**Hand-over note: left robotic hand, 600 a year**

The customer is a specialist maker that sells robot arms and upper bodies through dealers. Its users want an arm to handle tools, cups, switches and boxes made for people. For that they need a dexterous robotic hand with four fingers and a thumb, in left-hand form first.

**What it must do**
- Each finger is commanded by itself. The thumb swings across the palm and bends, each by itself. Open hand, tripod pinch and full grip are all needed.
- By its own grip it lifts 0.45 kg at any fingertip and 1 kg at the thumb.
- Grips are held for minutes, and the arm's emergency stop cuts the supply. Unpowered, the hand must still hold 98 N hung near the middle joint of one hooked finger, 78.4 N across a straight fingertip, 59 N across the thumb tip and 294 N in the whole grip.
- Unloaded, every motion goes from end to end in 1.2 s or less.
- The fingertips work touchscreens.

**Limits**
- Longest fingertip at most 240 mm from the arm's mounting face; palm at most 95 mm wide, thumb apart.
- At most 700 g, with everything that bolts to the arm. Nothing but the mount's own pilot, dowel and screws may reach behind the arm's face.
- Arm face to ISO 9409-1-50-4-M6: four M6 on 50 mm, 31.5 mm pilot, 6 mm dowel.
- 24 V DC, 46 W at most; commands over RS485.
- A light, visible from all round, shows that the hand is live.
- Dry indoor benches; their dust must stay out of the works.
- Dealers must reach the electronics with hand tools and without cutting any bond.

This is a premium product: grip and weight come before cost, but the price has to survive a dealer's margin.

The maker has CNC lathes and mills, a laser cutter, printers, a small press shop, and assembly and test benches. It buys in castings, mouldings, rubber, gears, springs, sheet metal, heat treatment, grinding, coatings and loaded circuit boards.

---

## What a fingertip load does at the knuckle

The hard case is 78.4 N across a straight fingertip with no current. A finger has 38 mm between its two joints and 49 mm from there to the tip. The load sits 8 mm short of the tip, 79 mm from the knuckle.

If the outer joint is coupled to the knuckle, the load acts through both. The coupler crosses the line between the pivots 19.7 mm from the knuckle, so the outer segment turns 38/18.3 = 2.08 times as fast as the first. The effective lever is (79 − 19.7) × 2.08 = 123 mm, and the knuckle must hold 78.4 × 0.123 = 9.6 N m. Lifting 0.45 kg needs only 0.54 N m. Holding therefore sizes the structure, and lifting sizes the motor.

## Eleven joints, six drives

Four fingers commanded singly, plus thumb swing and thumb bend, make six drives. The five outer joints follow by links.

| Choice | Taken | Alternative | Why it loses |
|---|---|---|---|
| Place of the motors | palm and thumb | forearm, with tendons | nothing may sit behind the arm's face |
| Knuckle | screw, nut and link | gearmotor on the joint axis | 37 mm long across a 21 mm finger pitch, and it needs a brake for 9.6 N m |
| Outer joints | coupler link | a motor each | pins 38 mm apart leave about 29 mm between the two hinges' lugs, and the unit is 37 mm long |
| Thumb swing | worm and wheel | screw and crank | over 90° the crank's arm falls to cos 45° = 71 % at both ends |

The price of coupling is that a finger cannot bend its outer joint alone.

## A screw that holds with the power off

Each finger has a 10 mm coreless motor with a 16:1 gearhead, turning a 4 mm screw of 0.7 mm lead. The nut pulls a 21 mm link on an 11.5 mm crank. With the finger straight, the nut's force has an arm of 8.95 mm. I reckon the greased screw at 35 % efficiency; below 50 % it cannot be driven backwards.

The held load puts 78.4 × 123/8.95 = 1,080 N on the screw. That is too much for a small gearhead, so the screw's end is a hardened dome of 20 mm radius bearing on a hardened pad. A load that presses the straight finger toward the palm puts the same 1,080 N on the screw's other end. A thrust ball bearing of the size that fits there is rated at 720 N, so a plain bronze washer takes this direction: 1,080 N on the screw collar's 29 mm² is 37 MPa. The gearhead's output passes torque only, through a tang. A shim chosen by depth gauge sets 0.04 mm of end play.

The link's pin lies 7 mm off the screw, so the link also tips the nut with 1,080 × 7 = 7.6 N m, or 7.8 with the link's slant. A plain nut would put this into the thread. The nut therefore has a 14 × 10 mm slipper, running between housing and palm frame. The link's shank is 2.6 × 3 mm: about 140 MPa.

A torsion spring at each middle joint keeps the play on one side.

## The thumb

The bending drive lies inside the thumb: a 12 mm motor, 25:1, on the same screw thread. 59 N on the tip acts on a 120 mm lever and puts about 460 N on a thrust ball bearing, which is rated at 720 N static. This nut's foot runs in two grooves of the housing.

The swing uses a 36:1 gearmotor and a single-start worm on a 38-tooth wheel. At 40 % efficiency it also locks, with less margin than the screws.

Torques with the digit straight, from 2 mN m continuous at the motor:

| Axis | Needed | Continuous | Short-time |
|---|---|---|---|
| Finger knuckle | 4.41 N × 0.123 m = 0.54 N m | 0.56 | 0.84 |
| Thumb bend | 9.81 N × 0.120 m = 1.18 N m | 1.5 | 2.2 |
| Thumb swing | (9.81 + 1.5 for the boot) N × 0.083 m = 0.94 N m | 0.87 | 1.09 |

A folded rubber boot closes the opening round the thumb's root. Its folds are deepest at the back, where the opposing thumb draws it out.

## Pieces and processes at 600 hands

| Pieces | Material | Process | What it asks of the shape |
|---|---|---|---|
| Adapter flange, neck, palm base | aluminium 6061 | turned, then milled | round bodies, few settings |
| Palm frame, four drive housings | aluminium 6061 | milled, anodised | bores in line from one end |
| Thumb housing, bracket, mount | aluminium 7075 | milled | widths finished in one holding |
| Screws, root shaft, pivot pins | stainless 420 | turned, hardened, ground | plain journals |
| Worm; thrust pads | 16MnCr5; 100Cr6 | turned, hardened, ground | hard contact faces |
| Nuts; worm wheel; thrust washers | phosphor bronze | milled; turned and hobbed; turned | open forks; throated rim; plain rings |
| Links, couplers | stainless 301 | laser cut, reamed | flat |
| Finger segments, thumb shell | aluminium A380 | die cast | draft; forks and bores machined |
| Thumb tip | zinc | die cast | draft; bush seats and bores machined |
| Back cover, palm shell | PC-ABS | injection moulded | 1.5 mm walls, drafted edges |
| Palm pad, thumb boot | chloroprene | pressed | must strip off a core |
| Tip pads | carbon-filled NBR | pressed | a locating plug |
| Light ring | acrylic | turned | plain ring |
| Two boards | FR4 | reflow soldered | sockets on one face |

Die casting suits the first segments, at 2,400 a year. The little finger's outer segment and the thumb's two castings, at 600 each, repay their dies slowly; I accept that for their sculpted, hollow shape.

Gearmotors, bearings, bushes, dowels, springs, plugs and screws are bought.

## Wiring

The 24 V enters at a round socket in the wrist and passes a fused board, which also lights the ring. From there it goes to the control board under the back cover. Inlet and outlet plugs have five and four ways, so they cannot be swapped. The thumb's round 1.6 mm lead hangs in a loop between two clips; the other five motor leads do not move.

## Assembly and service

Each finger is built as a module, then fixed to the frame by four screws. The thumb unit, boards, wrist and adapter follow, then palm shell, back cover, pad and boot. The boot is bonded to the palm shell but only buttoned into the back cover. For the control board, a dealer takes out two screws, pulls four studs and unhooks two catches. The wrist board is uncovered by eight more screws, four at the adapter and four in the neck.

## Check against the brief

- **Length:** met, 217 mm. **Palm width:** met, about 85 mm over the rubber.
- **Mass:** the budget is 578 g with the adapter. Volumes and densities of the pieces suggest about 50 g more, still under 700 g; to be weighed. The stronger worm gear, the longer slippers and the sleeves named below must fit into the 70 g left.
- **Lifting 0.45 kg at a fingertip:** met for short lifts. Continuously, 0.56 N m gives 4.5 N; spring and finger weight take about 0.2 N of it, which leaves it just short of the 4.41 N needed. The controller must therefore cut a motor's current once its digit stands and leave the load to screw or worm (the model does not show this control yet), so that lifting draws only on the short-time torque. To be tested.
- **Lifting 1 kg at the thumb:** met in bending. In swinging at full opposition it is met only for a short time; continuously it is missed, at about 9 N of 9.8. The cut in current should cure this too, but the short-time 1.09 N m is only 16 % above the 0.94 needed, before the thumb's own weight, and rests on a guessed efficiency: to be tested with the stronger worm. Away from opposition, 0.87/0.083 = 10.5 N is there, less the thumb's own weight: marginal, to be tested.
- **Holding unpowered:** 78.4 N and 59 N are carried by screws, pads, links and thrust bearing by calculation: dome and pad meet at 1,900 MPa, where hardened 420 begins to yield at some 2,400; the slipper's worst spot puts 180 MPa on 6061, which yields at 276; the link's 140 MPa is far below the 900 or so of spring-hard 301, and the bearing takes 460 N of its 720; castings and pins are to be proved by a pull test. 98 N at 30 mm from the knuckle puts 98 × 30/7.98 = 368 N on the screw of a fully closed finger, where the crank's arm is least, a third of the 1,080 N above: met there, with the casting left to the pull test. 294 N along the hand, shared evenly, is 74 N on each hooked finger. It hangs in front of the hand's axis and so tips the neck joint, which puts some 200 N on each of its two front M2.5 screws. It also pries the frame off the palm base, with some 360 N on each of the two lower M3 screws. That is 59 and 72 MPa, and even the softest stainless screw yields at 210: met. A sideways pull on the hand is to be tested. The thumb's 59 N holds only for a load that straightens it: sideways, it would put 59 × 0.083 = 4.9 N m on a worm wheel rated for 0.87, so I count that direction as missed. So is 78.4 N that presses a straight finger toward the palm: the screw's washer carries it, but the nut's slipper does not. The swing needs a worm and wheel worked out for 4.9 N m at rest, which costs room and weight. In the fingers, this load tips the nut the other way, where the frame backs only the last 4.5 mm of the slipper: at least 7.8/0.0045 = 1,730 N on the frame's edge, which is too much. Slipper and way must reach further toward the motor, and the washer's seat leaves no room for that: it begins where the slipper stops with the finger closed, and its 8.1 mm bore reaches 0.45 mm below the way's roof. Seat and motor must therefore move toward the wrist; how far is to be worked out. Locking under vibration is to be tested, the worm first.
- **Speed:** each motion takes about 340 motor turns, or 0.98 s at 21,000 rpm unloaded. That leaves 0.2 s for friction; to be tested.
- **Power:** (5 × 0.56 + 0.47) A × 12 V = 39 W; at 90 % conversion, 44 W before logic and lamps. Close to 46 W; to be tested.
- **Arm face, nothing else behind it:** met, with four M6 holes on 50 mm, a 6 mm dowel hole and a 31.5 mm pilot, which alone stands 3 mm behind the face. **24 V, RS485:** provided for, on the wrist socket's four contacts; the circuits are not in the model yet, and the loaded boards are to be tested.
- **Light:** the ring shows on every side; how evenly, past the palm base's four feet, is to be tested.
- **Grips and touchscreens:** to be tested.
- **Dust:** boot and covers close the palm. The finger hinges, the thumb's tip joint and the nuts under the knuckles are open: missed there. These joints need thin rubber sleeves, at the knuckles reaching down over the nuts; whether they fold clear of the closing fingers, and their drag on lift and speed, are to be tested.
- **Dealer access to electronics:** met. Changing a finger is harder, because the palm shell must come off and the boot is bonded to it.
- **Cost:** not costed, so a price that survives the dealer's margin is not shown; pieces, dies and assembly at 600 a year must be priced before release.

The outer joints have no sensors and the tips no force sensing; grip is judged from motor current, and so only until that is cut: a grip that slackens later goes unnoticed. The controller must therefore also tighten each held grip again at intervals, in short bursts.

The model that follows does not yet have the stronger worm gear, the longer slippers or the sleeves. All three hold up its release: without them a load may fall or dust get in.

design.py (build123d, millimetres) builds the pieces and their assembly, and ends with product, the parts list, where each made piece names the folder of its shop programs. Part 1 of 3:

FILE: design.py
"""Left dexterous hand: five digits, eleven joints, six gearmotors."""

import cmath
import functools
import math
from bisect import bisect
from itertools import accumulate, pairwise
from typing import NamedTuple

from build123d import *


# Neck, palm and covers are built in the hand's frame: z toward the fingertips, the palm facing -y.
# Digits and drives are built with X along them, Y along their pins and Z toward the back of the digit.
# A point in a digit's XZ plane is the complex number X + jZ.


def polar(radius, degrees):
    return cmath.rect(radius, math.radians(degrees))


def xz(point):
    return point.real, point.imag


# ---- Wrist. The flange is the tool side of ISO 9409-1-50-4-M6, with its 31.5 h7 pilot. It is bolted to the arm first, with four
# DIN 7991 M6, and the hand is then set on its spigot and key pin
FLANGE_D, FLANGE_T, FLANGE_PCD, PILOT_D, PILOT_H, PILOT_BORE, FLANGE_WEB = 63, 4, 50, 31.5, 3, 27, 1.5
SPIGOT_D, SPIGOT_TOP, BOLT_ROOM_D, BOLT_SEAT, RADIAL_Z = 42, 11.5, 14, 3.6, 8.2
FLANGE_KEY, FOOT_KEY, KEY_L = polar(22.75, 205), polar(18.6, 237), 8  # pins that let flange, neck and base go together one way only
WRIST_RISE = 7  # from the mounting face, where the flange's sizes start, to the origin of the hand's frame
NECK_D, NECK_TOP, LIP_Z, LIP_D, SOCKET_Z, SOCKET_SEAT = 49, 22, 18.5, 31, 14, 24
HAND_BASE, COLLAR_D, COLLAR_TOP = 24, 45.5, 27.5
FOOT_Z, FOOT_D, FOOT_W, FOOT_PCD = 21, 42, 12, 36.5
UPSTAND_W, UPSTAND_T, UPSTAND_TOP, STUB_D = 26, 6, 41, 32
CORNERS = (45, 135, 225, 315)
SLIP, LEAD_IN = 0.04, 0.3  # clearance of a pin or spigot in its hole; chamfer at its mouth
WIDTH_PLAY = 0.08  # clearance of a housing between two milled faces; both sides of each width are finished in one holding

# ---- Fingers: knuckle x and z, fan toward the little finger, flexion as drawn
FINGER_PITCH = 21
FINGERS = {"index": (-1.5 * FINGER_PITCH, 118, -5, 61), "middle": (-0.5 * FINGER_PITCH, 123, -1.5, 68),
           "ring": (0.5 * FINGER_PITCH, 122, 1.5, 49), "little": (1.5 * FINGER_PITCH, 120, 5, 6)}
KNUCKLE_Y, FINGER_RANGE, FIRST_L = 8, 80, 38
CRANK = polar(11.5, -58)  # the drive link's pin on the first segment
ANCHOR, FOLD = polar(5.5, 50), polar(5.6, -70)  # the coupler's pins on knuckle and outer segment
LINK_L, LINK_T, LINK_R, LINK_W, LINK_GAP = 21, 3, 2.4, 2.6, 3.2  # the coupler has the same thickness, and the same gap in the knuckle
COUPLER_L, COUPLER_R, COUPLER_W = abs(FIRST_L + FOLD - ANCHOR), 2.2, 2.4
PIN_D, PIN_HEAD_D, PIN_HEAD_H, SPOT_D, PIN_SOCKET, PIN_SOCKET_DEPTH = 3, 4.8, 0.6, 5, 1.5, 1.2
KNUCKLE_PIN_L, MIDDLE_PIN_L, KEEPER_D, PIN_SHORT = 17, 14, 1.6, 0.1  # between the seats; a pin is shorter, so that its screw clamps the cheeks
SHAFT_D, BUSH_BORE, BUSH_D, BUSH_L, BUSH_PRESS = 2.99, 3.02, 4.5, 3, 0.04  # pins and journals are ground to 3 f7 for their bushes
# Knuckles, middle joints and the thumb's tip joint run on flanged bushes between milled faces. Of SIDE_PLAY the pin's screw draws out
# PIN_SHORT. A fork is milled flat as far as FORK_REACH round its pin, and an ear has a seat for each flange
BUSH_FLANGE_D, BUSH_FLANGE_T, SIDE_PLAY, FORK_REACH, FORK_CORNER, EAR_SEAT_D = 7, 0.75, 0.2, 3.8, 2.1, 7.5
# Dowel pins are ISO 8734, m6: 0.002 to 0.008 over size. Their seats are reamed H7 at 0.02 under size, so that each is 0.012 to 0.028 tight
DOWEL_D, BIG_DOWEL_D, DOWEL_OVER, SEAT_UNDER, EYE_PLAY, DOWEL_LEAD_IN = 2, 3, 0.005, 0.02, 0.04, 0.2
DOWEL_SEAT, BIG_DOWEL_SEAT = DOWEL_D - SEAT_UNDER, BIG_DOWEL_D - SEAT_UNDER
# A torsion spring round each middle pin presses the finger open, and so keeps all its pins and its screw on one flank
SPRING_WIRE, SPRING_D, SPRING_COILS, SPRING_PITCH, SPRING_LEG = 0.55, 4.8, 7, 0.56, 12
SPRING_GAP = 4.9  # the slot in the outer segment's ear, which it shares with the coupler
SPRING_PIN = 7 - 1.7j  # a cross pin in the outer segment, under which its short leg lies
# A row is a section of a sculpted body: x, left, right, palm side, back, fullness, height of its widest line
FIRST_ROWS = [(-5, -8.8, 8.8, -13.9, 7.2, 3.2, 0), (10, -8.3, 8.3, -12.1, 6.9, 3.2, 0), (24, -7.6, 7.6, -8.9, 6.7, (3.1, 3), 0),
              (45, -7.3, 7.3, -6.8, 6.4, 3, 0)]
FIRST_BORE = [(-6, 11.9, -16.2, 5.6), (3.1, 11.56, -16, 5.44), (3.4, 11.55, -6.3, 5.43), (29.5, 10.57, -5.96, 4.98), (34, 10.4, -5.4, 4.9),
              (34.4, 10.45, -5.95, 8), (46, 10.75, -6.1, 8.2)]  # x, width, floor, roof; it opens toward the palm at the knuckle
CRANK_PIN_L = 10
ARCH_FROM, ARCH_TO, ARCH_W, ARCH_R, ARCH_CORNER, ARCH_FLOOR = 9.2, 14.2, 11, 6.5, 1.6, -9.5  # the arch on its palm side, over the drive link
OUTER_ROWS = [(-1, -7.2, 7.2, -7, 6.6, 3, 0), (12, -7.2, 7.2, -7, 6.8, 2.6, 0), (24, -7.1, 7.1, -6.9, 6.3, 2.5, 0),
              (33, -7.1, 7.1, -7.3, 5.3, 2.4, -0.7), (40, -7, 7, -8.3, 4.1, 2.3, -1.9), (49, -6.8, 6.8, -8.8, 3, 2.2, -2.6)]
LITTLE_ROWS = [(-1, -6.8, 6.8, -6.8, 6.5, 3, 0), (11, -6.8, 6.8, -6.8, 6.4, 2.6, 0), (18, -6.8, 6.8, -6.8, 6.2, 2.5, 0),
               (24, -6.9, 6.9, -7.5, 5.5, 2.4, -0.7), (30, -6.9, 6.9, -8.6, 4.2, 2.3, -2), (39, -6.7, 6.7, -9.2, 2.8, 2.2, -3)]
TIP_DOME, SHOULDER, PAD_FROM, TIP_WALL, NAIL_DEPTH = 6.5, 6, 9, 1.75, 0.35
EAR_W, EAR_SEAT_W, EAR_R, EAR_ROOF, CHEEK_R = 10, 9.3, 5.4, 3.6, 3.4
DIE_DRAFT = 1.4  # on the ears of the outer segments

# ---- Screw drive. Its origin is the far end of the nut's window, and the motor lies toward -X
SCREW_D, SCREW_LEAD, JOURNAL_D, RUN_OUT, TANG_T, TANG_L = 4, 0.7, 3, 2, 1, 2.4
# The far journal runs in a bush, and its hardened dome on a hardened pad, which takes all that pushes a finger open
FAR_SEAT, THRUST_PAD_D, THRUST_PAD_T, DOME_R, END_PLAY = 4.6, 4.3, 1.5, 20, 0.04
SHOULDER_GAP = 0.5  # the far journal's shoulder stands clear of the longest ISO 3547 bush, so that the dome alone takes the thrust
# The near journal runs in the gearmotor's nose; between the nose and a collar lies a thrust ball bearing BA 3, or in a finger
# a bronze washer of the same size, which takes all that pushes the finger closed
THRUST_D, THRUST_W, WASHER_T, RING_BORE, THRUST_ROOM_D = 8, 3.5, 1, 2.994, 8.1
THRUST_COLLAR_D, THRUST_COLLAR_T, RECESS = 6.8, 1, 0.1
# A shim ring between bearing and nose sets END_PLAY. It is picked for each drive from a set of 0.1 to 0.5 in steps of 0.02,
# which covers the 0.15 that seat, pad, shaft, bearing and nose may stray each way
SHIM_BORE, SHIM_T = 4, 0.3
NOSE_D, NOSE_THREAD, NOSE_L, NOSE_JOURNAL, ENCODER_D, ENCODER_L = 9, 2.8, 3.4, 4, 8, 2
WINDOW_W, WINDOW_FLOOR, WINDOW_R, GUIDE_PLAY = 6.4, 4.2, 1.1, 0.03
HOUSING_W, HOUSING_HALF, DRIVE_X, LUG_R, LUG_SLOT_FROM = 11, 5.5, -9, 3.6, -2
NUT_L, NUT_W, NUT_R, NUT_BACK = 8, WINDOW_W - 0.1, WINDOW_R + 0.1, WINDOW_FLOOR - 0.1
NUT_PIN, NUT_FORK, FORK_END, FORK_BEVEL = -1.7 - 7j, -4.4, -9.3, 1
# A finger's nut has a slipper, which runs in a way between the housing's underside and the frame. With 78.4 N on a straight fingertip
# the link's 7.8 N m press its nose on the housing and its heel on the frame, with 780 N at most: some 180 MPa at the worst spot
SLIPPER_L, SLIPPER_W, SLIPPER_BEVEL, WAY_W, WAY_ROOF = 14, 10, 3, 10.2, -LUG_R
SLIPPER_Z = (GUIDE_PLAY - HOUSING_HALF, WAY_ROOF - GUIDE_PLAY)
# The thumb's nut has a foot, which runs in two grooves that are milled with the window's floor. It is dropped through a gap behind its stroke
THUMB_NUT_L, THUMB_FORK_TO, THUMB_NUT_STEP, NUT_FOOT_W = 7.7, 2.2, -5.5, 8.6
GROOVE_W, GROOVE_H, GROOVE_R, GROOVE_TO, LOADING_GAP = 8.8, 1.5, 3, 1.4, (-21.5, -13.3)
RIB_W, RIB_T, RIB_L, RIB_SCREW_Y, RIB_SCREW_X = 17.4, 5.5, 5.6, 6.9, (-16.5, -34.7)


class DriveLine(NamedTuple):
    """The window that a screw or worm spans, and its gearmotor's diameter, gearhead and motor."""
    window: float
    motor_d: float
    gearhead_l: float
    motor_l: float

    @property
    def collar(self):
        """From the window's far end to the thrust bearing."""
        return self.window + RECESS + THRUST_COLLAR_T

    @property
    def length(self):
        """To the end of the housing, against which the gearmotor is screwed tight."""
        return self.collar + THRUST_W + SHIM_T + NOSE_L

    @property
    def rear(self):
        """To the back of the encoder."""
        return self.length + self.gearhead_l + self.motor_l + ENCODER_L


FINGER_LINE, THUMB_LINE, WORM_LINE = DriveLine(22.9, 10, 10, 25), DriveLine(17.7, 12, 9, 20), DriveLine(12.4, 10, 10, 25)

# ---- Thumb: its upright root axis, its azimuth from -x toward the front, its slope
ROOT_X, ROOT_Y, ROOT_Z, AZIMUTH, SLOPE = -15, -19.5, 57, 24, 32
TURN_RANGE, FLEX_RANGE, PIVOT_U, THUMB_L = (-10, 80), 35, 8.5, 59
THUMB_DRIVE, THUMB_HEAD, THUMB_LINK_L, THUMB_LINK_R, THUMB_COUPLER_T = -4.75 + 8j, 4.6, 5.8, 2, 2
THUMB_CRANK, THUMB_ANCHOR, THUMB_FOLD = polar(16, 72.5), polar(6, -90), polar(6, 100)
BRACKET_W, BRACKET_GAP, POST_BACK, POST_FRONT, POST_CHAMFER, POST_Z = 16, 11.2, 4.5, 2.3, 2, (-13.2, 15)
HEEL_Z, HEEL_GAP = (-9.7, -6.5), 0.02  # where the open thumb's housing meets the bracket's post
# The shell sits on the housing with a milled seat, a cross pin at its near end and two soles 18 further on, which are screwed to its floor.
# 59 N on the tip make 6.4 N m about the pin: 350 N on it (56 MPa in shear) and on the soles (8 MPa), and none on the screws
SEAT_W, SEAT_FROM, SEAT_TO, SEAT_Z, SEAT_CORNER, SEAT_RUN_OUT = 16, 7.5, 31.6, (0, 11), 2.6, 0.4
SHELL_PIN, SHELL_PIN_L, SHELL_SCREW_Y, SOLE_FROM, SOLE_Z, CRADLE_TOP = 10.5 + 2j, 20, 10.9, 26, -3.3, 1.8
SOLE_SCREW, SOLE_SCREW_SUNK, COUPLER_SLOT_W, COUPLER_SLOT_FROM, COUPLER_SLOT_TOP = (28.6, 3.5, -5), 0.5, 3, 6, 2
THUMB_ROWS = [(5, -10.8, 10.8, -5.6, 16.1, 3.4, 5.5), (30, -10.3, 10.3, -5, 15.7, 3.3, 5.5), (64, -9.7, 9.7, -4.2, 15, 3.2, 5.5)]
CUFF_X, CUFF_STEP = 41, 0.4  # under the boot the shell is thicker, and ends in a shoulder for the bead of the cuff
THUMB_BORE = [(4, 15.6, -3.1, 14.6, 2.6), (32.5, 15, -2.95, 14.35, 2.6), (38, 13, -2.88, 14.3, 2.4), (50.5, 12.5, -2.7, 14.2, 2.3),
              (54, 11.1, -2.65, 13.6, 1.8), (54.5, 11.15, -7, 13.6, 1.8), (65, 11.4, -7.2, 13.8, 1.8)]  # x, width, floor, roof, corner
THUMB_TIP_ROWS = [(2, -9.6, 9.6, -4.2, 14.6, 3.1, 5.5), (10, -9.6, 9.6, -4.3, 13.2, 2.9, 5.5), (17, -9.5, 9.5, -4.3, 12.4, 2.6, 5.8),
                  (22, -9.4, 9.4, -3.9, 12, 2.4, 6.2), (39, -9, 9, -3.2, 11.6, 2.2, 6.6)]
THUMB_EAR_W, THUMB_EAR_SEAT_W, THUMB_FORK_H, THUMB_SHOULDER, THUMB_DOME = 10.6, 10, 14, 4.8, 13
NUB_R, NUB_H, NUB_PITCH, NUB_FROM, NUB_ROWS = 1, 0.35, 2.8, 18, (4, 5, 4, 5, 4, 3, 2)  # grip nubs on the thumb's pad
THUMB_PAD_FROM = 8.5  # the pad begins nearer the joint, so that the casting stays thin

# ---- Thumb rotation: a single-start worm, case-hardened and polished, and a throated bronze wheel. At the rated 0.87 N m their flanks
# bear 365 MPa along lines (ISO 14521). The shaft alone centres the wheel, which drives the bracket's pin by a radial slot
MODULE, TEETH, WORM_D, WORM_TIP_D, WORM_NECK_D, WORM_L, BACKLASH = 0.5, 38, 6, 6.8, 4.2, 5, 0.02
WHEEL_W, WHEEL_ROOM, WHEEL_PIN, WHEEL_PIN_L, SHAFT_HEAD_D, SHAFT_HEAD_H = 4, 16, -1 + 5j, 10, 5, 1
WHEEL_D, WRAP_W, WHEEL_SLOT_L, WHEEL_SLOT_W = 20.25, 2, 3.8, BIG_DOWEL_D + 0.02
WORM_LEAD, WORM_Y, WORM_Z = math.pi * MODULE, ROOT_Y + (MODULE * TEETH + WORM_D) / 2, ROOT_Z + POST_Z[1] + WHEEL_W / 2
ROOT_BUSH_L = 4
MOUNT_R, MOUNT_W, COLUMN_FRONT, LOWER_LUG, UPPER_LUG, WORM_BLOCK_HALF = 4.2, 12, -9.2, (39.5, 43), (76.8, 80.3), 5.5
MOUNT_SCREW_X, MOUNT_SCREW_Z, MOUNT_DOWEL_Z = -17, (47, 65), (41.8, 53)
# A pin in the lower lug, which the back of the bracket's post meets at each end of its range
ROOT_STOP = complex(ROOT_X, ROOT_Y) + polar((POST_BACK + DOWEL_D / 2 + SLIP) / math.cos(math.radians(TURN_RANGE[1] - TURN_RANGE[0]) / 2),
                                            AZIMUTH + sum(TURN_RANGE) / 2)

# ---- Palm frame and boards
FRAME_FRONT, FRAME_BACK, FRAME_RIB, FRAME_RIBS_FROM, FRAME_TOP, NUT_SLOT_W = -1.5, KNUCKLE_Y - HOUSING_HALF, 1, 80, -12.5, NUT_W + 0.2
FRAME_EDGE = [(13, COLLAR_TOP), (18, 32), (28, 46), (34, 60), (39, 86), (39, 102)]
FRAME_SCREWS = [(-8, 32), (8, 32), (0, 37)]
LEAD_WINDOW = (0, 64)
BOARD_T, STANDOFF_L, STANDOFF_D, STANDOFF_FOOT, STANDOFFS = 1, 12, 3.2, FRAME_BACK - 0.5, [(-18, 59), (18, 59), (0, 94)]
BOARD_W, BOARD_Z, BOARD_SLOT = 54, (49, 98), (9, 9)
SOCKET_ROW, SOCKET_X, WINDOW_SOCKET_X = 52.6, (11.4, 21.6), 8.1
SOCKETS = {"index": (-SOCKET_X[1], SOCKET_ROW, 180), "middle": (-SOCKET_X[0], SOCKET_ROW, 180),
           "ring": (SOCKET_X[0], SOCKET_ROW, 180), "little": (SOCKET_X[1], SOCKET_ROW, 180),
           "thumb flexion": (-WINDOW_SOCKET_X, LEAD_WINDOW[1], 90), "thumb rotation": (WINDOW_SOCKET_X, LEAD_WINDOW[1], -90)}  # x, z, turn
SUPPLY_SOCKET, WRIST_SOCKETS, WRIST_BOARD_FLAT = (0, 53.2, 180), [(0, -6.7, 180), (0, 5.6, 180)], 10  # on the wrist board: inlet, outlet
MOTOR_PLUG = (8, -1.7, 2.6, 2.9)  # JST SH 6-way: width, back, mouth, height
SUPPLY_PLUG = (9.8, -2.8, 3.3, 2)  # Molex Pico-Lock 4-way
INLET_PLUG = (11.3, *SUPPLY_PLUG[1:])  # Molex Pico-Lock 5-way, one way empty: the unfused lead from the wrist socket fits nowhere else
PLUG_IN, PLUG_OUT, MOTOR_LEAD, SUPPLY_LEAD = 2.6, 1.6, 0.8, 1.1
WRIST_BOARD_D, WRIST_BOARD_Z, WRIST_BOARD_SCREWS, SUPPLY_HOLE = 29, 22, [(-11.5, 0), (11.5, 0)], (0, 14.6)
GROMMET_D, GROMMET_BORE = 11, 9.4
# The thumb's lead is round, and is snapped into two open clips: on the back of the bracket (v, z) and on the front of the frame (x, z)
THUMB_LEAD, CLIP_W, CLIP_H, CLIP_MOUTH, CLIP_STEM_D, CLIP_STEM_L, BRACKET_CLIP, FRAME_CLIP = 1.6, 3, 3, 1.1, 2, 3, (3.8, 2), (9.5, 57)

# ---- Covers. Rows: z, thumb side, little finger's side, front, back, fullness (back, front)
PALM_W, PARTING, RIM = 83, -3, 0.05  # the covers meet at y = PARTING, each stopping RIM short of it
WALL, PAD_T, RIB_H = 1.5, 1.2, 0.8
PALM_ROWS = [(z, x0, x1, y0, y1, n, PARTING) for z, x0, x1, y0, y1, n in [
    (26, -20.5, 21, -21, 22, (2.2, 2)), (32, -26.5, 24.5, -21, 22.5, (2.5, 2.1)), (40, -32, 30, -20, 22.5, (3.2, 2.3)),
    (50, -36, 35, -18.5, 22.3, (4, 2.6)), (62, -39, 38.7, -17, 22, (4.2, 2.9)), (76, -40.8, 40.8, -16.5, 21.6, (4.4, 3.1)),
    (88, -PALM_W / 2, PALM_W / 2, -16.5, 21.2, (4.5, 3.3)), (100, -PALM_W / 2, PALM_W / 2, -16, 20.6, (4.6, 3.6)),
    (107, -41.4, 41.4, -13.5, 20.2, (5, 3.9)), (114, -41.2, 41.2, -10, 19.6, (5.4, 4)), (124, -40.8, 40.8, -9, 18.6, (5.5, 4))]]
# How far the upper edges start under the knuckles, at the parting: at them, between them, at the sides
COVER_WAVE, SHELL_WAVE = (-0.5, 3.5, 6.7), (12, 10, 8.4)
COVER_FROM, PAD_TOP, PAD_SHORT = 27.6, 93.5, 0.4
EDGE_DRAFT, SHUT_OFF = 0.7, 3.5  # draft of the covers' edges, and of those along which the halves of a mould shut
COVER_SCREW, BOSS_D, INSERT_D, INSERT_L = (0.5, 92), 6, 3, 4
SHELL_SCREWS, SHELL_POSTS = [(0, 100.5), (-15.3, 32.3), (15.3, 32.3)], [(-19.6, 95), (19.6, 95), (10, 47)]
# The shell is gated on the end of its last post, and the frame has a hole there for the vestige
SHELL_GATE = (SHELL_POSTS[-1][0], SHELL_POSTS[-1][1] + (BOSS_D + INSERT_D) / 4)
# Ribs in the back cover, which lie against the frame's edge: x, top, width. The widest are the seats of its screws.
COVER_RIBS = [(20.5, 35.5, 1), (*FRAME_EDGE[3], 1), (FRAME_EDGE[4][0], COVER_SCREW[1] + 3.5, 7)]
CATCH, CATCH_W, CATCH_T, BARB, CATCH_HOLE_D = (8.5, 11.2), 2.4, 1, 0.8, 4  # two catches hold its wrist end to the palm base
CATCH_HOOK, CATCH_ROOT = CATCH[1] + math.sqrt(CATCH_HOLE_D ** 2 - CATCH_W ** 2) / 2 - 0.1, 20
# A wall in the back cover shuts the board's room under the knuckles: its place along the fingers, its thickness, its gap to housings and frame
KNUCKLE_WALL_AT, KNUCKLE_WALL_T, KNUCKLE_WALL_GAP = -12.9, 0.9, 0.2
KNUCKLE_WALL_BEND, KNUCKLE_WALL_ROOT = 2.5, 0.6  # radii of its bends, and of the fillet in which it meets the cover
SEAM_Y, SEAM_STEP = 6.5, 0.3  # the line down the little finger's side of the back cover
SCOOP_R, SCOOP_SLOPE, SCOOP_FROM = 14, 42, (-16.3, 19)  # its foot: y, and how far under the knuckle
RIB_CENTRE, RIB_RADII, RIB_R = (44, 90), [16 + 3.5 * k for k in range(15)], 1.3
RIB_FIELD = [(0, 30.5), (14, 30.5), (28.5, 46), (36.5, 66), (38.5, 89), (4, 90), (4.5, 50)]
# Lines along the boot, at even steps round the thumb from its pad's side over the front to the back: where the smooth sleeve ends on
# the thumb, and its flare; where the line ends on the palm (across BOOT_WAY, z); how far it bows out near sleeve and palm; the share of
# it that is folded, and the folds' depth. They are deepest toward the back, which the opposing thumb draws out: at 80 deg they are
BOOT_LINES = [(31.5, 0, -8, 82, -3, -3, 0.95, 2.5), (30, 0, 1, 83, -2, 4, 0.82, 1.9), (30, 0.5, 9.5, 79.5, 0, 19, 0.68, 1.5),
              (30, 1, 11.5, 62, 1, 16, 0.66, 1.3), (29, 2, 12, 46, 0, 15, 0.68, 1.4), (28, 3.5, 8, 36, 1, 9, 0.82, 1.8),
              (28, 3.5, -1, 35.5, -1, 3, 0.95, 2.6), (31, 2.5, -13, 38, -1, 3, 0.95, 3.6), (34, 1, -24.5, 42, 2, 4, 0.95, 4.2),
              (35, 0, -29.5, 58, 2, 4, 0.95, 4.3), (36, 0, -30.5, 75, 0, 2, 0.97, 4.2), (34, 0, -22, 81, -2, -1, 0.97, 3.3)]
BOOT_WAY = polar(1, 225)  # the way in which it leaves the palm, in x and y
BOOT_FOLDS, BOOT_WALL, BOOT_FRONT_WALL = 6, 0.8, 1
CUFF_L, CUFF_T, CUFF_GRIP, BOOT_COLLAR_W, BOOT_COLLAR_T = 2.5, 1.2, 0.3, 3, 1.9
# The collar is bonded to the palm shell alone. Into the back cover it is buttoned by four studs, so that the cover comes off
STUD_LINES, STUD_D, STUD_HEAD_D, STUD_HEAD_H, STUD_HOLE_D = range(24, 32, 2), 2.4, 3.8, 1.4, 2.5

HAND = Plane((0, 0, 0), (0, 0, 1), (0, 1, 0))
ROOT = Pos(ROOT_X, ROOT_Y, ROOT_Z) * Rot(0, 0, 180 + AZIMUTH)
OPEN_THUMB = ROOT * Pos(PIVOT_U) * Rot(0, -SLOPE, 0) * Rot(180, 0, 0)
UP, DOWN, LEFT, RIGHT, FRONT, BACK = (0, 0, 1), (0, 0, -1), (-1, 0, 0), (1, 0, 0), (0, -1, 0), (0, 1, 0)
STANDING, LYING = (Align.CENTER, Align.CENTER, Align.MIN), (Align.MIN, Align.CENTER, Align.CENTER)
PITCHES = {1.6: 0.35, 2: 0.4, 2.5: 0.45, 3: 0.5, SCREW_D: SCREW_LEAD, 7: 0.5, NOSE_D: 0.5}
SINK_D, CAP_D = {2: 4.5, 2.5: 5.6}, {2: 3.8, 2.5: 4.5, 3: 5.5}  # heads of ISO 10642 and ISO 4762


# ---------------------------------------------------------------- sculpted bodies

def section(x, y0, y1, z0, z1, n, mid, slope, side):
    """The outline across X at x: y0 to y1 wide at height mid, z0 to z1 high. n: 2 an ellipse, 3 full; (above, below) if they differ."""
    y, half, edges = (y0 + y1) / 2, (y1 - y0) / 2, []
    for high, power in zip((z1 - mid, z0 - mid), n if isinstance(n, tuple) else (n, n)):
        lean = min(slope * abs(high), 0.6 * half)
        turns = [k * math.pi / 400 for k in range(401)]
        rise = [abs(math.sin(t)) ** (2 / power) if 0 < k < 400 else 0 for k, t in enumerate(turns)]
        fine = [Vector(x, y + (half - lean * r) * math.copysign(abs(math.cos(t)) ** (2 / power), math.cos(t)), mid + high * r)
                for t, r in zip(turns, rise)]
        run = [0, *accumulate((b - a).length for a, b in zip(fine, fine[1:]))]
        spots = [(bisect(run, s := run[-1] * k / 12) - 1, s) for k in range(1, 12)]
        points = [fine[0], *(fine[i] + (fine[i + 1] - fine[i]) * ((s - run[i]) / (run[i + 1] - run[i])) for i, s in spots), fine[-1]]
        ways = [Vector(0, -lean, way * high).normalized() * (run[-1] / 12) for way in (1, -1)]
        edges.append(Edge.make_spline(points, ways, parameters=list(range(13)), scale=False))
    return Wire([edges[side < 0], Edge.make_line((x, y0, mid), (x, y1, mid))] if side else edges)


def domed(row, depth):
    """Rows that close the last row as a dome."""
    x, y0, y1, z0, z1, n, mid = row
    return [(x - depth * (1 - math.sqrt(1 - f * f)), y0 * f, y1 * f, mid + (z0 - mid) * f, mid + (z1 - mid) * f, n, mid)
            for f in (1, 0.99, 0.97, 0.93, 0.87, 0.8, 0.7, 0.6, 0.5, 0.4, 0.3, 0.2, 0.12)]


def even(rows):
    """Rows at even steps, on curves that pass through the given ones and never overshoot them."""
    flat = [(*r[:5], *(r[5] if isinstance(r[5], tuple) else (r[5], r[5])), r[6]) for r in rows]
    steps = [math.hypot(b[0] - a[0], max(abs(v - u) for u, v in zip(a[1:5], b[1:5]))) for a, b in zip(flat, flat[1:])]
    rates = [[(v - u) / h for u, v in zip(a, b)] for a, b, h in zip(flat, flat[1:], steps)]
    slopes = [rates[0], *([2 * p * q / (p + q) if p * q > 0 else 0 for p, q in zip(a, b)] for a, b in zip(rates, rates[1:])), rates[-1]]
    out, count = [], 24 if len(rows) > 4 else 8
    for i in range(count):
        s, k = i * sum(steps) / (count - 1), 0
        while k < len(steps) - 1 and s > steps[k]:
            s, k = s - steps[k], k + 1
        t, h = s / steps[k], steps[k]
        r = [(1 + 2 * t) * (1 - t) ** 2 * a + t * (1 - t) ** 2 * h * p + t * t * (3 - 2 * t) * b + t * t * (t - 1) * h * q
             for a, b, p, q in zip(flat[k], flat[k + 1], slopes[k], slopes[k + 1])]
        out.append((*r[:5], (r[5], r[6]), r[7]))
    return out


def laid(rows, wall=0.0, dome=0.0):
    """The rows of a body, moved in by wall and closed by a dome."""
    if wall:
        near = [(rows[max(k - 1, 0)], rows[min(k + 1, len(rows) - 1)]) for k in range(len(rows))]
        rows = [(r[0], *(r[i] + wall * math.hypot(1, (b[i] - a[i]) / (b[0] - a[0])) * (1 if i % 2 else -1) for i in range(1, 5)), *r[5:])
                for r, (a, b) in zip(rows, near)]
    return even(rows[:-1] + domed((rows[-1][0] - wall, *rows[-1][1:]), dome - wall) if dome else rows)


def body(rows, wall=0.0, dome=0.0, draft=1.5, at=Plane.XY):
    """A smooth solid along X through rows (x, y0, y1, z0, z1, n, mid); with wall, the room inside it."""
    rows = laid(rows, wall, dome)
    near = [(rows[max(k - 1, 0)], rows[min(k + 1, len(rows) - 1)]) for k in range(len(rows))]
    steep = [min(math.hypot(1, max(abs(b[1] - a[1]), abs(b[2] - a[2])) / (b[0] - a[0])), 4) for a, b in near]
    return Solid.make_loft([at * section(*r, math.tan(math.radians(draft)) * s, 0) for r, s in zip(rows, steep)])


# ---------------------------------------------------------------- outlines and holes

def contour(*nodes):
    """A face whose edge runs anticlockwise through corners (x, y) and round circles (x, y, r); a negative r is a hollow."""
    nodes = [(complex(n[0], n[1]), n[2] if len(n) > 2 else 0) for n in nodes]
    runs, edges = [], []
    for (p, r), (q, s) in zip(nodes, nodes[1:] + nodes[:1]):
        out = -1j * cmath.rect(1, cmath.phase(q - p) - math.asin((s - r) / abs(q - p)))
        runs.append((p + r * out, q + s * out, 1j * out))
    for (a, b, way), (c, _, _) in zip(runs, runs[1:] + runs[:1]):
        edges.append(Edge.make_line(xz(a), xz(b)))
        if abs(c - b) > 1e-6:
            edges.append(Edge.make_tangent_arc(xz(b), xz(way), xz(c)))
    return Face(Wire(edges))


def prism(face, width, plane=Plane.XZ):
    """The face drawn out to both sides of a plane."""
    return Solid.extrude(plane.offset(-width / 2) * face, plane.z_dir * width)


def turned(profile, axis="Z"):
    """A turned body from its corners (radius, height)."""
    points = [(r, 0, h) if axis == "Z" else (h, 0, r) for r, h in profile]
    return Solid.revolve(Face(Wire.make_polygon(points)), 360, getattr(Axis, axis))


def ring_profile(bore, outside, low, high):
    return [(bore / 2, low), (outside / 2, low), (outside / 2, high), (bore / 2, high)]


class Bore(NamedTuple):
    """A hole from its mouth inward.

    kind: drill, flat (bottom), ream or tap. sink: diameter of its 90 degree mouth. core: tap drill beyond the thread.
    """
    at: tuple
    along: tuple
    d: float
    depth: float
    kind: str = "drill"
    sink: float = 0
    core: float = 0

    def solid(self):
        r, lead, root = self.d / 2, max(self.sink - self.d, 0) / 2, (self.d - PITCHES.get(self.d, 0)) / 2
        mouth = [(r + lead, -0.6), (r + lead, 0), (r, lead)] if lead else [(r, -0.6)]
        floor = [(root, self.depth), (root, self.depth + self.core)] if self.core else []
        return Plane(self.at, z_dir=self.along) * turned([(0, -0.6), *mouth, (r, self.depth), *floor, (0, self.depth + self.core)])


def drill(bores):
    """Cuts the holes from the part that is being built."""
    for hole in bores:
        add(hole.solid(), mode=Mode.SUBTRACT)


def across(point, width, d):
    """A reamed hole along Y through a link of that width, with a lead-in."""
    return Bore((point.real, width / 2, point.imag), FRONT, d, width, "ream", d + 2 * (LEAD_IN if d > 2.5 else DOWEL_LEAD_IN))


def fork_width(lug):
    """Between the milled faces of a fork, for a lug or ear with its two flanged bushes."""
    return lug + 2 * BUSH_FLANGE_T + SIDE_PLAY


def pivot_holes(point, length):
    """The reamed hole of a pivot pin, and the flat seats of its head and its screw."""
    return [across(point, length, PIN_D), *(Bore((point.real, side * (length / 2 + 1.5), point.imag), (0, -side, 0), SPOT_D, 1.5, "flat")
                                            for side in (1, -1))]


def radial(degrees, radius, z):
    """A point on the wrist, and the way in from there."""
    return (*xz(polar(radius, degrees)), z), (*xz(polar(-1, degrees)), 0)


def knuckle(finger):
    """The place of a finger's drive housing."""
    x, z, fan, _ = FINGERS[finger]
    return Pos(x, KNUCKLE_Y, z) * Rot(0, fan, 0) * HAND.location


def on_frame(finger, along, beside=0):
    """Where a point of a drive housing lies on the frame: x and z."""
    point = (knuckle(finger) * Pos(along, beside)).position
    return point.X, point.Z


# ---------------------------------------------------------------- finger and thumb segments

def tube_room(rows):
    """The cored way through a segment, from rounded rectangles (x, width, floor, roof, corner)."""
    wires = []
    for x, width, floor, roof, *corner in rows:
        r = corner[0] if corner else 0.6
        y = width / 2 - r
        wires.append((Plane.YZ.offset(x) * contour((-y, floor + r, r), (y, floor + r, r), (y, roof - r, r), (-y, roof - r, r))).outer_wire())
    return Solid.make_loft(wires, ruled=True)


# The halves of the die shut along the top of the cheeks and under the end of the core; both lean by over 3 deg
FIRST_NEAR = [(12, 12), (7.5, 6.4), (4.6, 3.6), (0, -0.05, CHEEK_R), (0.5, -2.4, 3.9), (*xz(CRANK), 2.8), (9, -13), (10, -16)]
FIRST_FAR = [(29, -16), (30, -5.3), (FIRST_L, 0, EAR_R - 0.3), (FIRST_L - 3.2, 5.3), (FIRST_L - 3.6, 12)]
FIRST_HOLES = [*pivot_holes(0, KNUCKLE_PIN_L), *pivot_holes(FIRST_L, MIDDLE_PIN_L),
               Bore((CRANK.real, 8, CRANK.imag), FRONT, 2.6, 8 - CRANK_PIN_L / 2, "flat"),
               Bore((CRANK.real, CRANK_PIN_L / 2, CRANK.imag), FRONT, DOWEL_SEAT, 8 + CRANK_PIN_L / 2, "ream")]


def link_notch():
    """The notch in which the drive link hangs."""
    return prism(contour((-6, -1.9), (CRANK.real + 2, 0, 1.7), (-6, 1.9)), 12, Plane.XY.offset(-11))


def first_arch():
    """The arched hollow above that notch."""
    x, y = ARCH_FROM + ARCH_CORNER, ARCH_W / 2 - ARCH_CORNER
    with BuildPart() as arch:
        with BuildSketch(Plane.XY.offset(ARCH_FLOOR)):
            add(contour((x, -y, ARCH_CORNER), (ARCH_TO - ARCH_R, 0, ARCH_R), (x, y, ARCH_CORNER)))
        extrude(amount=-20, taper=-DIE_DRAFT)
    return arch.part


@functools.cache
def first_casting():
    with BuildPart() as segment:
        add(body(FIRST_ROWS, draft=0))
        add(prism(contour(*FIRST_NEAR, *FIRST_FAR), 30), mode=Mode.INTERSECT)
        add(tube_room(FIRST_BORE), mode=Mode.SUBTRACT)
        add([link_notch(), first_arch()], mode=Mode.SUBTRACT)
    return segment.part


def make_first_segment():
    with BuildPart() as segment:
        add(first_casting())
        for x, lug, way in ((0, HOUSING_W, 1), (FIRST_L, EAR_SEAT_W, -1)):  # the forks, milled from the back and from the palm side
            with BuildSketch(Plane.XY.offset(-way * FORK_REACH)):
                with Locations((x - way * FORK_REACH, 0)):
                    RectangleRounded(4 * FORK_REACH + 2 * FORK_CORNER, fork_width(lug), FORK_CORNER)
            extrude(amount=way * 12, mode=Mode.SUBTRACT)
        drill(FIRST_HOLES)
    return segment.part


# The halves of the die shut along both edges of the cheeks, which lean by over 3 deg
SHELL_NEAR = [(20, 20), (18, 12.3), (SEAT_FROM + 2.6, THUMB_DRIVE.imag + 0.8, 3), (SEAT_FROM + 2.6, SHELL_PIN.imag + 0.4, 3), (22, -1.3), (25, -9)]
SHELL_FAR = [(THUMB_L - 9, -9), (THUMB_L - 4, -3.9), (THUMB_L, 0, 4.3), (THUMB_L + 4.5, 8), (THUMB_L + 4.5, 20)]
SHELL_SIDE_SCREWS = [Bore((SHELL_PIN.real, side * SHELL_SCREW_Y, THUMB_DRIVE.imag), (0, -side, 0), 2.2, 3.5, sink=SINK_D[2]) for side in (1, -1)]
SHELL_SOLE_SCREWS = [Bore((SOLE_SCREW[0], side * SOLE_SCREW[1], SOLE_SCREW[2] - SOLE_SCREW_SUNK), UP, 2.2, 2.6, sink=SINK_D[2] + 2 * SOLE_SCREW_SUNK)
                     for side in (1, -1)]
SHELL_HOLES = [*pivot_holes(THUMB_L, KNUCKLE_PIN_L), across(SHELL_PIN, 2 * (THUMB_ROWS[0][2] + CUFF_STEP), DOWEL_D + SLIP / 2),
               *SHELL_SIDE_SCREWS, *SHELL_SOLE_SCREWS]


@functools.cache
def thumb_outside():
    with BuildPart() as outside:
        add(body(THUMB_ROWS, -CUFF_STEP, draft=0))
        split(bisect_by=Plane.YZ.offset(CUFF_X), keep=Keep.BOTTOM)
        add(body(THUMB_ROWS, draft=0))
    return outside.part


@functools.cache
def thumb_shell_casting():
    with BuildPart() as shell:
        add(thumb_outside())
        add(prism(contour(*SHELL_NEAR, *SHELL_FAR), 30), mode=Mode.INTERSECT)
        add(tube_room(THUMB_BORE), mode=Mode.SUBTRACT)
    return shell.part


def make_thumb_shell():
    with BuildPart() as shell:
        add(thumb_shell_casting())
        with BuildSketch(Plane.YZ.offset(SEAT_TO + SEAT_RUN_OUT)):  # the seat for the housing
            with Locations((0, SOLE_Z)):
                RectangleRounded(SEAT_W + WIDTH_PLAY, SEAT_Z[1] + SEAT_CORNER - SOLE_Z, SEAT_CORNER, align=(Align.CENTER, Align.MIN))
        extrude(amount=-SEAT_TO, mode=Mode.SUBTRACT)
        with BuildSketch(Plane.YZ.offset(THUMB_L - FORK_REACH)):  # the tip's fork
            RectangleRounded(fork_width(THUMB_EAR_SEAT_W), THUMB_FORK_H, FORK_CORNER)
        extrude(amount=12, mode=Mode.SUBTRACT)
        drill(SHELL_HOLES)
    return shell.part


class Tip(NamedTuple):
    """An outer segment: a cast back with a nail and a slotted ear, and a rubber pad under it."""
    rows: tuple
    dome: float
    pad_from: float
    nail: tuple  # length and width
    fold: complex
    ear: tuple  # its outline
    ear_w: float
    seat_w: float  # between the seats of its bushes
    ear_parting: float
    slot: tuple  # its outline
    gap: float  # its width
    shoulder: tuple  # where the body begins, from the back to the pad's side
    sprung: bool

    def ear_at(self, z):
        """The width of the drafted ear at that height."""
        return self.ear_w - 2 * abs(self.ear_parting - z) * math.tan(math.radians(DIE_DRAFT))


LONG_TIP = Tip(tuple(OUTER_ROWS), TIP_DOME, PAD_FROM, (14, 9), FOLD,
               ((0, 0, EAR_R), (*xz(FOLD), COUPLER_R), (SHOULDER + 1, -5.5), (SHOULDER + 1, 3), (2, EAR_R)), EAR_W, EAR_SEAT_W, EAR_R,
               ((-9, -12), (SPRING_PIN.real + 0.7, -12), (SPRING_PIN.real + 0.3, EAR_ROOF), (-9, EAR_ROOF)), SPRING_GAP,
               ((0.8, 12), (0.4, EAR_R - 0.02), (0, 0, 0.05 - EAR_R), (SHOULDER, -12)), True)
LITTLE_TIP = LONG_TIP._replace(rows=tuple(LITTLE_ROWS), nail=(12, 8.5))
THUMB_TIP = Tip(tuple(THUMB_TIP_ROWS), THUMB_DOME, THUMB_PAD_FROM, (17, 11), THUMB_FOLD,
                ((0, 0, 3.3), (THUMB_SHOULDER + 1, -3), (THUMB_SHOULDER + 1, 11.6), (1, 10.6), (*xz(THUMB_FOLD), 2.4)),
                THUMB_EAR_W, THUMB_EAR_SEAT_W, 5.5,
                ((-9, -12), (THUMB_SHOULDER - 0.3, -12), (THUMB_SHOULDER - 0.6, 9), (-9, 9)), THUMB_COUPLER_T + 0.2,
                ((THUMB_SHOULDER + 0.3, 20), (THUMB_SHOULDER, 5.5), (THUMB_SHOULDER + 0.3, -12)), False)


@functools.cache
def tip_body(tip, wall=0.0):
    return body(list(tip.rows), wall, tip.dome)


def under_seam(tip, start, lift=0.5):
    """All that lies on the pad's side of the seam, from start on."""
    rows = [r for r in tip.rows[:-1] if r[0] > start + 2]
    end, last = tip.rows[-1][0], tip.rows[-1][6]
    line = [(start, rows[0][6] + lift), *((r[0], r[6] + lift) for r in rows), (end - tip.dome, last + lift), (end + 30, last + lift)]
    return prism(contour((start - 1, -30), (end + 30, -30), *line[::-1]), 80)


def tip_pocket(tip):
    """The hollow of the back."""
    return tip_body(tip, TIP_WALL) & prism(contour((tip.pad_from + 0.2, -12), (60, -12), (60, 16), (tip.pad_from + 1.6, 16)), 30)


def tip_ears(tip):
    """The ear, drafted both ways from its parting."""
    mid, half, lean = tip.ear_parting, tip.ear_w / 2, 16 * math.tan(math.radians(DIE_DRAFT))
    with BuildPart() as ears:
        with BuildSketch(Plane.YZ):
            add(contour((lean - half, mid - 16), (half - lean, mid - 16), (half, mid), (half - lean, mid + 16), (lean - half, mid + 16),
                        (-half, mid)))
        extrude(amount=10, both=True)
        add(prism(contour(*tip.ear), 30), mode=Mode.INTERSECT)
    return ears.part


def tip_slot(tip):
    """The coupler's slot in the ear, open toward the pad's side."""
    top, half, lean = tip.slot[-1][1], tip.gap / 2, 24 * math.tan(math.radians(DIE_DRAFT))
    wedge = contour((-half - lean, top - 23), (half + lean, top - 23), (half, top + 1), (-half, top + 1))
    return prism(contour(*tip.slot), 30) & prism(wedge, 30, Plane.YZ)


@functools.cache
def tip_blank(tip):
    """The whole fingertip, from its shoulder on, with the nail sunk into it."""
    length, width = tip.nail
    end = tip.rows[-1][0] - 2.5
    with BuildPart() as nail:
        with BuildSketch(Plane.XY.offset(tip.rows[-1][6] + 1)):
            add(contour((end - length + 2.5, 2.5 - width / 2, 2.5), (end - width / 2, 0, width / 2), (end - length + 2.5, width / 2 - 2.5, 2.5)))
        extrude(amount=16)
        add(tip_body(tip, NAIL_DEPTH), mode=Mode.SUBTRACT)
    with BuildPart() as blank:
        add(tip_body(tip))
        add(prism(contour(*tip.shoulder, (60, -16), (60, 20)), 30), mode=Mode.INTERSECT)
        add(nail.part, mode=Mode.SUBTRACT)
    return blank.part


@functools.cache
def tip_casting(tip):
    with BuildPart() as back:
        add(tip_blank(tip))
        add(under_seam(tip, tip.pad_from), mode=Mode.SUBTRACT)
        add(tip_pocket(tip), mode=Mode.SUBTRACT)
        add(tip_ears(tip))
        add(tip_slot(tip), mode=Mode.SUBTRACT)
    return back.part


def tip_holes(tip):
    """The seats of the bushes' flanges, their bore, and the holes of the pins."""
    seats = [Bore((0, side * (tip.seat_w / 2 + 0.5), 0), (0, -side, 0), EAR_SEAT_D, 0.5, "flat") for side in (1, -1)]
    spring_pin = [across(SPRING_PIN, 2 * tip.rows[0][2], DOWEL_SEAT)] * tip.sprung
    return [*seats, across(0, tip.seat_w, BUSH_D), across(tip.fold, tip.ear_at(tip.fold.imag) + 0.1, DOWEL_SEAT), *spring_pin]


def outer_segment(tip):
    with BuildPart() as segment:
        add(tip_casting(tip))
        drill(tip_holes(tip))
    return segment.part


@functools.cache
def tip_pad(tip):
    with BuildPart() as pad:
        add(tip_body(tip))
        add(under_seam(tip, tip.pad_from), mode=Mode.INTERSECT)
        add(tip_pocket(tip) & under_seam(tip, tip.pad_from, 1.7))  # the plug that locates it
    return pad.part


def make_outer_segment():
    return outer_segment(LONG_TIP)


def make_little_segment():
    return outer_segment(LITTLE_TIP)


def make_thumb_tip():
    return outer_segment(THUMB_TIP)


def make_finger_pad():
    return tip_pad(LONG_TIP)


def make_little_pad():
    return tip_pad(LITTLE_TIP)


def make_thumb_pad():
    spots = [Axis((NUB_FROM + row * NUB_PITCH * 0.9, (k - (count - 1) / 2) * NUB_PITCH, -20), UP)
             for row, count in enumerate(NUB_ROWS) for k in range(count)]
    hits = [tip_body(THUMB_TIP).find_intersection_points(spot)[0] for spot in spots]
    with BuildPart() as pad:
        add(tip_pad(THUMB_TIP))
        with Locations(*(Plane(point - normal * (NUB_R - NUB_H), z_dir=normal) for point, normal in hits)):
            Sphere(NUB_R)
    return pad.part


def spring_legs(fold):
    """Where the legs leave the coil and where they end, in the first segment's frame about the middle pin; fold is the outer segment's turn."""
    (x0, _, _, z0), (x1, _, _, z1) = FIRST_BORE[2:4]
    r, roof = SPRING_D / 2, z0 + (z1 - z0) * (FIRST_L - SPRING_LEG - x0) / (x1 - x0)
    long_end = complex(-SPRING_LEG, roof - SPRING_WIRE / 2)
    way = SPRING_PIN * fold * cmath.rect(1 / abs(SPRING_PIN), -math.asin((r + (DOWEL_D + SPRING_WIRE) / 2) / abs(SPRING_PIN)))
    return long_end, long_end * cmath.rect(r / abs(long_end), -math.acos(r / abs(long_end))), 1j * r * way, (abs(SPRING_PIN) - 0.1 + 1j * r) * way


def torsion_spring(fold):
    """Its long leg bears on the first segment's roof, and its short leg under the outer segment's cross pin."""
    long_end, start, end, short_end = spring_legs(fold)
    turns = SPRING_COILS + cmath.phase(start / end) / math.tau
    half = turns * SPRING_PITCH / 2
    coil = Plane((0, -half, 0), (start.real, 0, start.imag), BACK) * Edge.make_helix(SPRING_PITCH, 2 * half, SPRING_D / 2)
    tips = coil @ 0 - (coil % 0) * abs(long_end - start), coil @ 1 + (coil % 1) * abs(short_end - end)
    with BuildPart() as spring:
        with BuildSketch(Plane(tips[0], z_dir=coil % 0)):
            Circle(SPRING_WIRE / 2)
        sweep(path=Wire([Edge.make_line(tips[0], coil @ 0), coil, Edge.make_line(coil @ 1, tips[1])]))
    return spring.part


# ---------------------------------------------------------------- covers, pad and boot

@functools.cache
def palm(wall=0.0):
    """The palm inside its covers' outer faces; with wall, moved in by that much."""
    return body(PALM_ROWS, wall, at=HAND)


def drawn_from_parting(outline, side, slant=0.0):
    """An outline in x and z, drawn out toward the back (1) or the front (-1) from just inside the palm's widest line."""
    return Solid.extrude(Plane.XZ.offset(-PARTING - RIM * side) * outline, Vector(0, 40 * side, 40 * slant))

def cover_zone(at_knuckles, between, at_sides, side, upper_draft=EDGE_DRAFT):
    """What a cover keeps of the palm: from the collar up to an edge that runs in waves under the knuckles. Both edges have draft."""
    draft, knuckles = math.tan(math.radians(EDGE_DRAFT)), [(x, z) for x, z, _, _ in FINGERS.values()]
    points = [(-60, knuckles[0][1] - at_sides), (-39.5, knuckles[0][1] - at_sides)]
    for (x, z), (next_x, next_z) in zip(knuckles, knuckles[1:]):
        points += [(x, z - at_knuckles), ((x + next_x) / 2, (z + next_z) / 2 - between)]
    points += [(knuckles[-1][0], knuckles[-1][1] - at_knuckles), (39.5, knuckles[-1][1] - at_sides), (60, knuckles[-1][1] - at_sides)]
    with BuildSketch() as front:
        with BuildLine():
            Polyline(points[1], points[0], (-60, 0), (60, 0), points[-1], points[-2])
            for a, b in zip(points[1:-2], points[2:-1]):
                Bezier(a, (a[0] + 0.4 * (b[0] - a[0]), a[1]), (b[0] - 0.4 * (b[0] - a[0]), b[1]), b)
        make_face()
    above_collar = contour((-70, COVER_FROM), (70, COVER_FROM), (70, 140), (-70, 140))
    return drawn_from_parting(front.face(), side, -math.tan(math.radians(upper_draft))) & drawn_from_parting(above_collar, side, draft)


def back_zone():
    return cover_zone(*COVER_WAVE, 1, SHUT_OFF)


COVER_HOLES = [Bore((side * 41.4, *COVER_SCREW), (-side, 0, 0), 2.2, 2.6, sink=SINK_D[2]) for side in (1, -1)]


def catch_wedge(side):
    """All between the flanks of a catch, which is CATCH_W wide at its hook and widens toward its root."""
    ends = [(CATCH_W / 2 + (y - CATCH_HOOK) * math.tan(math.radians(SHUT_OFF)), y) for y in (PARTING, COLLAR_D / 2)]
    return prism(contour(*((side * CATCH[0] + way * half, y) for way in (1, -1) for half, y in ends[::way])), 8, Plane.XY.offset(COLLAR_TOP))


def cover_catches():
    """Two tapering arms that lie on the palm base, each with a barb that drops into a hole in it."""
    hook, low = CATCH_HOOK, COVER_FROM + 0.35
    side_view = contour((hook - 2.6, low - 0.1), (hook - 0.4, COLLAR_TOP - BARB), (hook, COLLAR_TOP - BARB), (hook + 0.1, low - 0.1),
                        (CATCH_ROOT, low), (CATCH_ROOT, low + CATCH_T), (hook - 2.6, low + CATCH_T - 0.2))
    return [prism(side_view, PALM_W, Plane.YZ) & catch_wedge(side) for side in (1, -1)]


def knuckle_wall():
    """It stands on the frame's ribs, square across each finger, and is notched for the housings."""
    spots = [on_frame(finger, KNUCKLE_WALL_AT, side * 9) for finger in FINGERS for side in (-1, 1)]
    half, top = HOUSING_W / 2 + KNUCKLE_WALL_GAP, HOUSING_HALF + KNUCKLE_WALL_GAP
    notch = contour((-half - 0.2, -6), (half + 0.2, -6), (half, top), (-half, top))
    with BuildPart() as wall:
        with BuildSketch(Plane.XZ.offset(-FRAME_BACK - FRAME_RIB - KNUCKLE_WALL_GAP)):
            with BuildLine():
                FilletPolyline(on_frame("index", KNUCKLE_WALL_AT, -FINGER_PITCH), *spots[1:-1], on_frame("little", KNUCKLE_WALL_AT, FINGER_PITCH),
                               radius=KNUCKLE_WALL_BEND)
                offset(amount=KNUCKLE_WALL_T / 2)
            make_face()
        extrude(amount=20, dir=BACK, taper=-EDGE_DRAFT)
        for finger in FINGERS:
            add(knuckle(finger) * prism(notch, 4, Plane.YZ.offset(KNUCKLE_WALL_AT)), mode=Mode.SUBTRACT)
    return wall.part


@functools.cache
def back_room():
    """The room in the back cover, between its ribs and its knuckle wall."""
    with BuildPart() as room:
        add(palm(WALL))
        add(knuckle_wall(), mode=Mode.SUBTRACT)
        fillet(room.faces().sort_by(SortBy.AREA)[-1].inner_wires().edges(), KNUCKLE_WALL_ROOT)
        with BuildSketch(Plane.XZ.offset(-PARTING)):
            for x, top, width in COVER_RIBS:
                with Locations(*((side * (x + 0.12 + 5), top - width / 2) for side in (1, -1))):
                    Rectangle(10, width)
        extrude(amount=-25, taper=-EDGE_DRAFT, mode=Mode.SUBTRACT)
    return room.part


@functools.cache
def back_outside():
    """The seam is a step, behind which the side runs on along the draw until it meets the back."""
    hits = [palm().find_intersection_points(Axis((PALM_W, SEAM_Y, z), LEFT))[0] for z in range(27, 120, 4)]
    line = [(point.X - SEAM_STEP / normal.X, point.Z) for point, normal in hits]
    with BuildPart() as outside:
        add(palm())
        add(back_zone(), mode=Mode.INTERSECT)
        with BuildSketch(Plane.XZ.offset(-SEAM_Y)):
            with BuildLine():
                Spline(*line)
                Polyline(line[-1], (PALM_W, line[-1][1]), (PALM_W, line[0][1]), line[0])
            make_face()
        extrude(amount=8, dir=(-math.tan(math.radians(EDGE_DRAFT)), 1, 0), mode=Mode.SUBTRACT)
    return outside.part


@functools.cache
def back_moulding():
    with BuildPart() as cover:
        add(back_outside())
        add(back_room(), mode=Mode.SUBTRACT)
        add(cover_catches())
    return cover.part


def stud_holes():
    """Square to the cover, under the middle of the boot's collar."""
    hits = palm_hits(BOOT_COLLAR_W / 2)
    return [Bore(tuple(hits[k][0]), tuple(-hits[k][1]), STUD_HOLE_D, WALL + 0.5) for k in STUD_LINES]


def make_back_cover():
    with BuildPart() as cover:
        add(back_moulding())
        drill([*COVER_HOLES, *stud_holes()])
    return cover.part


def thumb_notch():
    """The opening in which the thumb's root turns."""
    return contour((-60, 43.5), (-30, 43), (-17, 41.5, 4), (-12, 41.5, 4), (-9.5, 50, 5), (-9, 74, 5), (-11, 78, 3.5), (-19, 78, 3.5),
                   (-33, 79.5), (-60, 79.5))


def shell_zone():
    return cover_zone(*SHELL_WAVE, -1) - prism(thumb_notch(), 100)


def scoops(radius):
    """A slanting hollow under each finger, in which it lies when closed."""
    way = Vector(0, *xz(polar(1, SCOOP_SLOPE)))
    up = Vector(0, -way.Z, way.Y)
    feet = [Vector(x, SCOOP_FROM[0] + abs(x) / 20, z - SCOOP_FROM[1]) for x, z, _, _ in FINGERS.values()]
    return [Solid.make_cylinder(radius, 40, Plane(foot + up * SCOOP_R - way * 15, RIGHT, way)) for foot in feet]


def shell_bosses():
    """Hollow posts that stand on the frame."""
    post = turned([(INSERT_D / 2, 0), (BOSS_D / 2, 0), (BOSS_D / 2 + 0.3, 22), (INSERT_D / 2 - 0.25, 22)])
    return [Plane((x, FRAME_FRONT, z), z_dir=FRONT) * post for x, z in (*SHELL_SCREWS, *SHELL_POSTS)]


@functools.cache
def shell_room():
    with BuildPart() as room:
        add(palm(WALL))
        for lump in (*scoops(SCOOP_R + WALL), *shell_bosses()):
            add(lump, mode=Mode.SUBTRACT)
    return room.part


@functools.cache
def shell_outside():
    with BuildPart() as outside:
        add(palm())
        add(shell_zone(), mode=Mode.INTERSECT)
        for lump in scoops(SCOOP_R):
            add(lump, mode=Mode.SUBTRACT)
        for boss in shell_bosses():
            add(boss & Solid.make_box(200, 4, 200, Plane((-100, FRAME_FRONT - 3, 0))))
    return outside.part


def make_palm_shell():
    with BuildPart() as shell:
        add(shell_outside())
        add(shell_room(), mode=Mode.SUBTRACT)
    return shell.part


BOOT_STEPS = 3  # points on a ring, from one of BOOT_LINES to the next
BOOT_PLANE = Plane((0, 0, 0), (*xz(BOOT_WAY * 1j), 0), (*xz(BOOT_WAY), 0))


def boot_lines():
    """BOOT_LINES and the lines between them, each with its angle round the thumb."""
    count, lines = len(BOOT_LINES), []
    for k in range(count * BOOT_STEPS):
        t, near = k % BOOT_STEPS / BOOT_STEPS, [BOOT_LINES[(k // BOOT_STEPS + i) % count] for i in (-1, 0, 1, 2)]
        lines.append([360 * k / count / BOOT_STEPS, *(b + t * (c - a + t * (2 * a - 5 * b + 4 * c - d + t * (3 * (b - c) + d - a))) / 2
                                                      for a, b, c, d in zip(*near))])
    return lines


def round_thumb(x, turn, out):
    """A point that stands out from the thumb's shell at x, so far round from its pad's side toward the front."""
    a, b = THUMB_ROWS[:2] if x < THUMB_ROWS[1][0] else THUMB_ROWS[1:]
    _, _, half, low, high, n, mid = (u + (v - u) * (x - a[0]) / (b[0] - a[0]) for u, v in zip(a, b))
    way = polar(1, turn)
    r = ((abs(way.imag) / (half + out)) ** n + (abs(way.real) / (out + (mid - low if way.real > 0 else high - mid))) ** n) ** (-1 / n)
    return (OPEN_THUMB * Pos(x, -r * way.imag, mid - r * way.real)).position


def boot_outline(out):
    """Where the folds end on the palm, seen against BOOT_WAY and widened by out."""
    spots = [complex(a, z) for _, _, _, a, z, *_ in boot_lines()]
    return [xz(p + 1j * cmath.rect(out, cmath.phase(spots[(k + 1) % len(spots)] - spots[k - 1]))) for k, p in enumerate(spots)]


@functools.cache
def palm_hits(out):
    """That outline on the palm, with the palm's normals."""
    return [palm().find_intersection_points(Axis(BOOT_PLANE.from_local_coords((*at, 80)), -BOOT_PLANE.z_dir))[0] for at in boot_outline(out)]


def on_palm(out, high=0.0):
    """Its points, or those so high above them."""
    return [point + BOOT_PLANE.z_dir * (high / normal.dot(BOOT_PLANE.z_dir)) for point, normal in palm_hits(out)]


def normals(rings):
    """The outward normals of the surface through rings of points."""
    def along(i, k):
        return sum(((b[k] - a[k]).normalized() for a, b in pairwise(rings[max(i - 1, 0):i + 2])), Vector())

    return [[(ring[(k + 1) % len(ring)] - ring[k - 1]).cross(along(i, k)).normalized() for k in range(len(ring))] for i, ring in enumerate(rings)]


def fold_points(pitch, depth):
    """One fold, from trough to trough, as length + j height: round trough, straight flank, round crest and down again."""
    r = 0.24 * pitch
    between = complex(pitch / 2, depth - 2 * r)
    flank = cmath.phase(between) + math.asin(2 * r / abs(between))
    trough = [1j * (r - cmath.rect(r, flank * k / 2)) for k in range(3)]
    rise = [*trough, *(complex(pitch / 2, depth) - point for point in trough[::-1])]
    return [*rise, *(pitch - point.conjugate() for point in rise[-2:0:-1])]
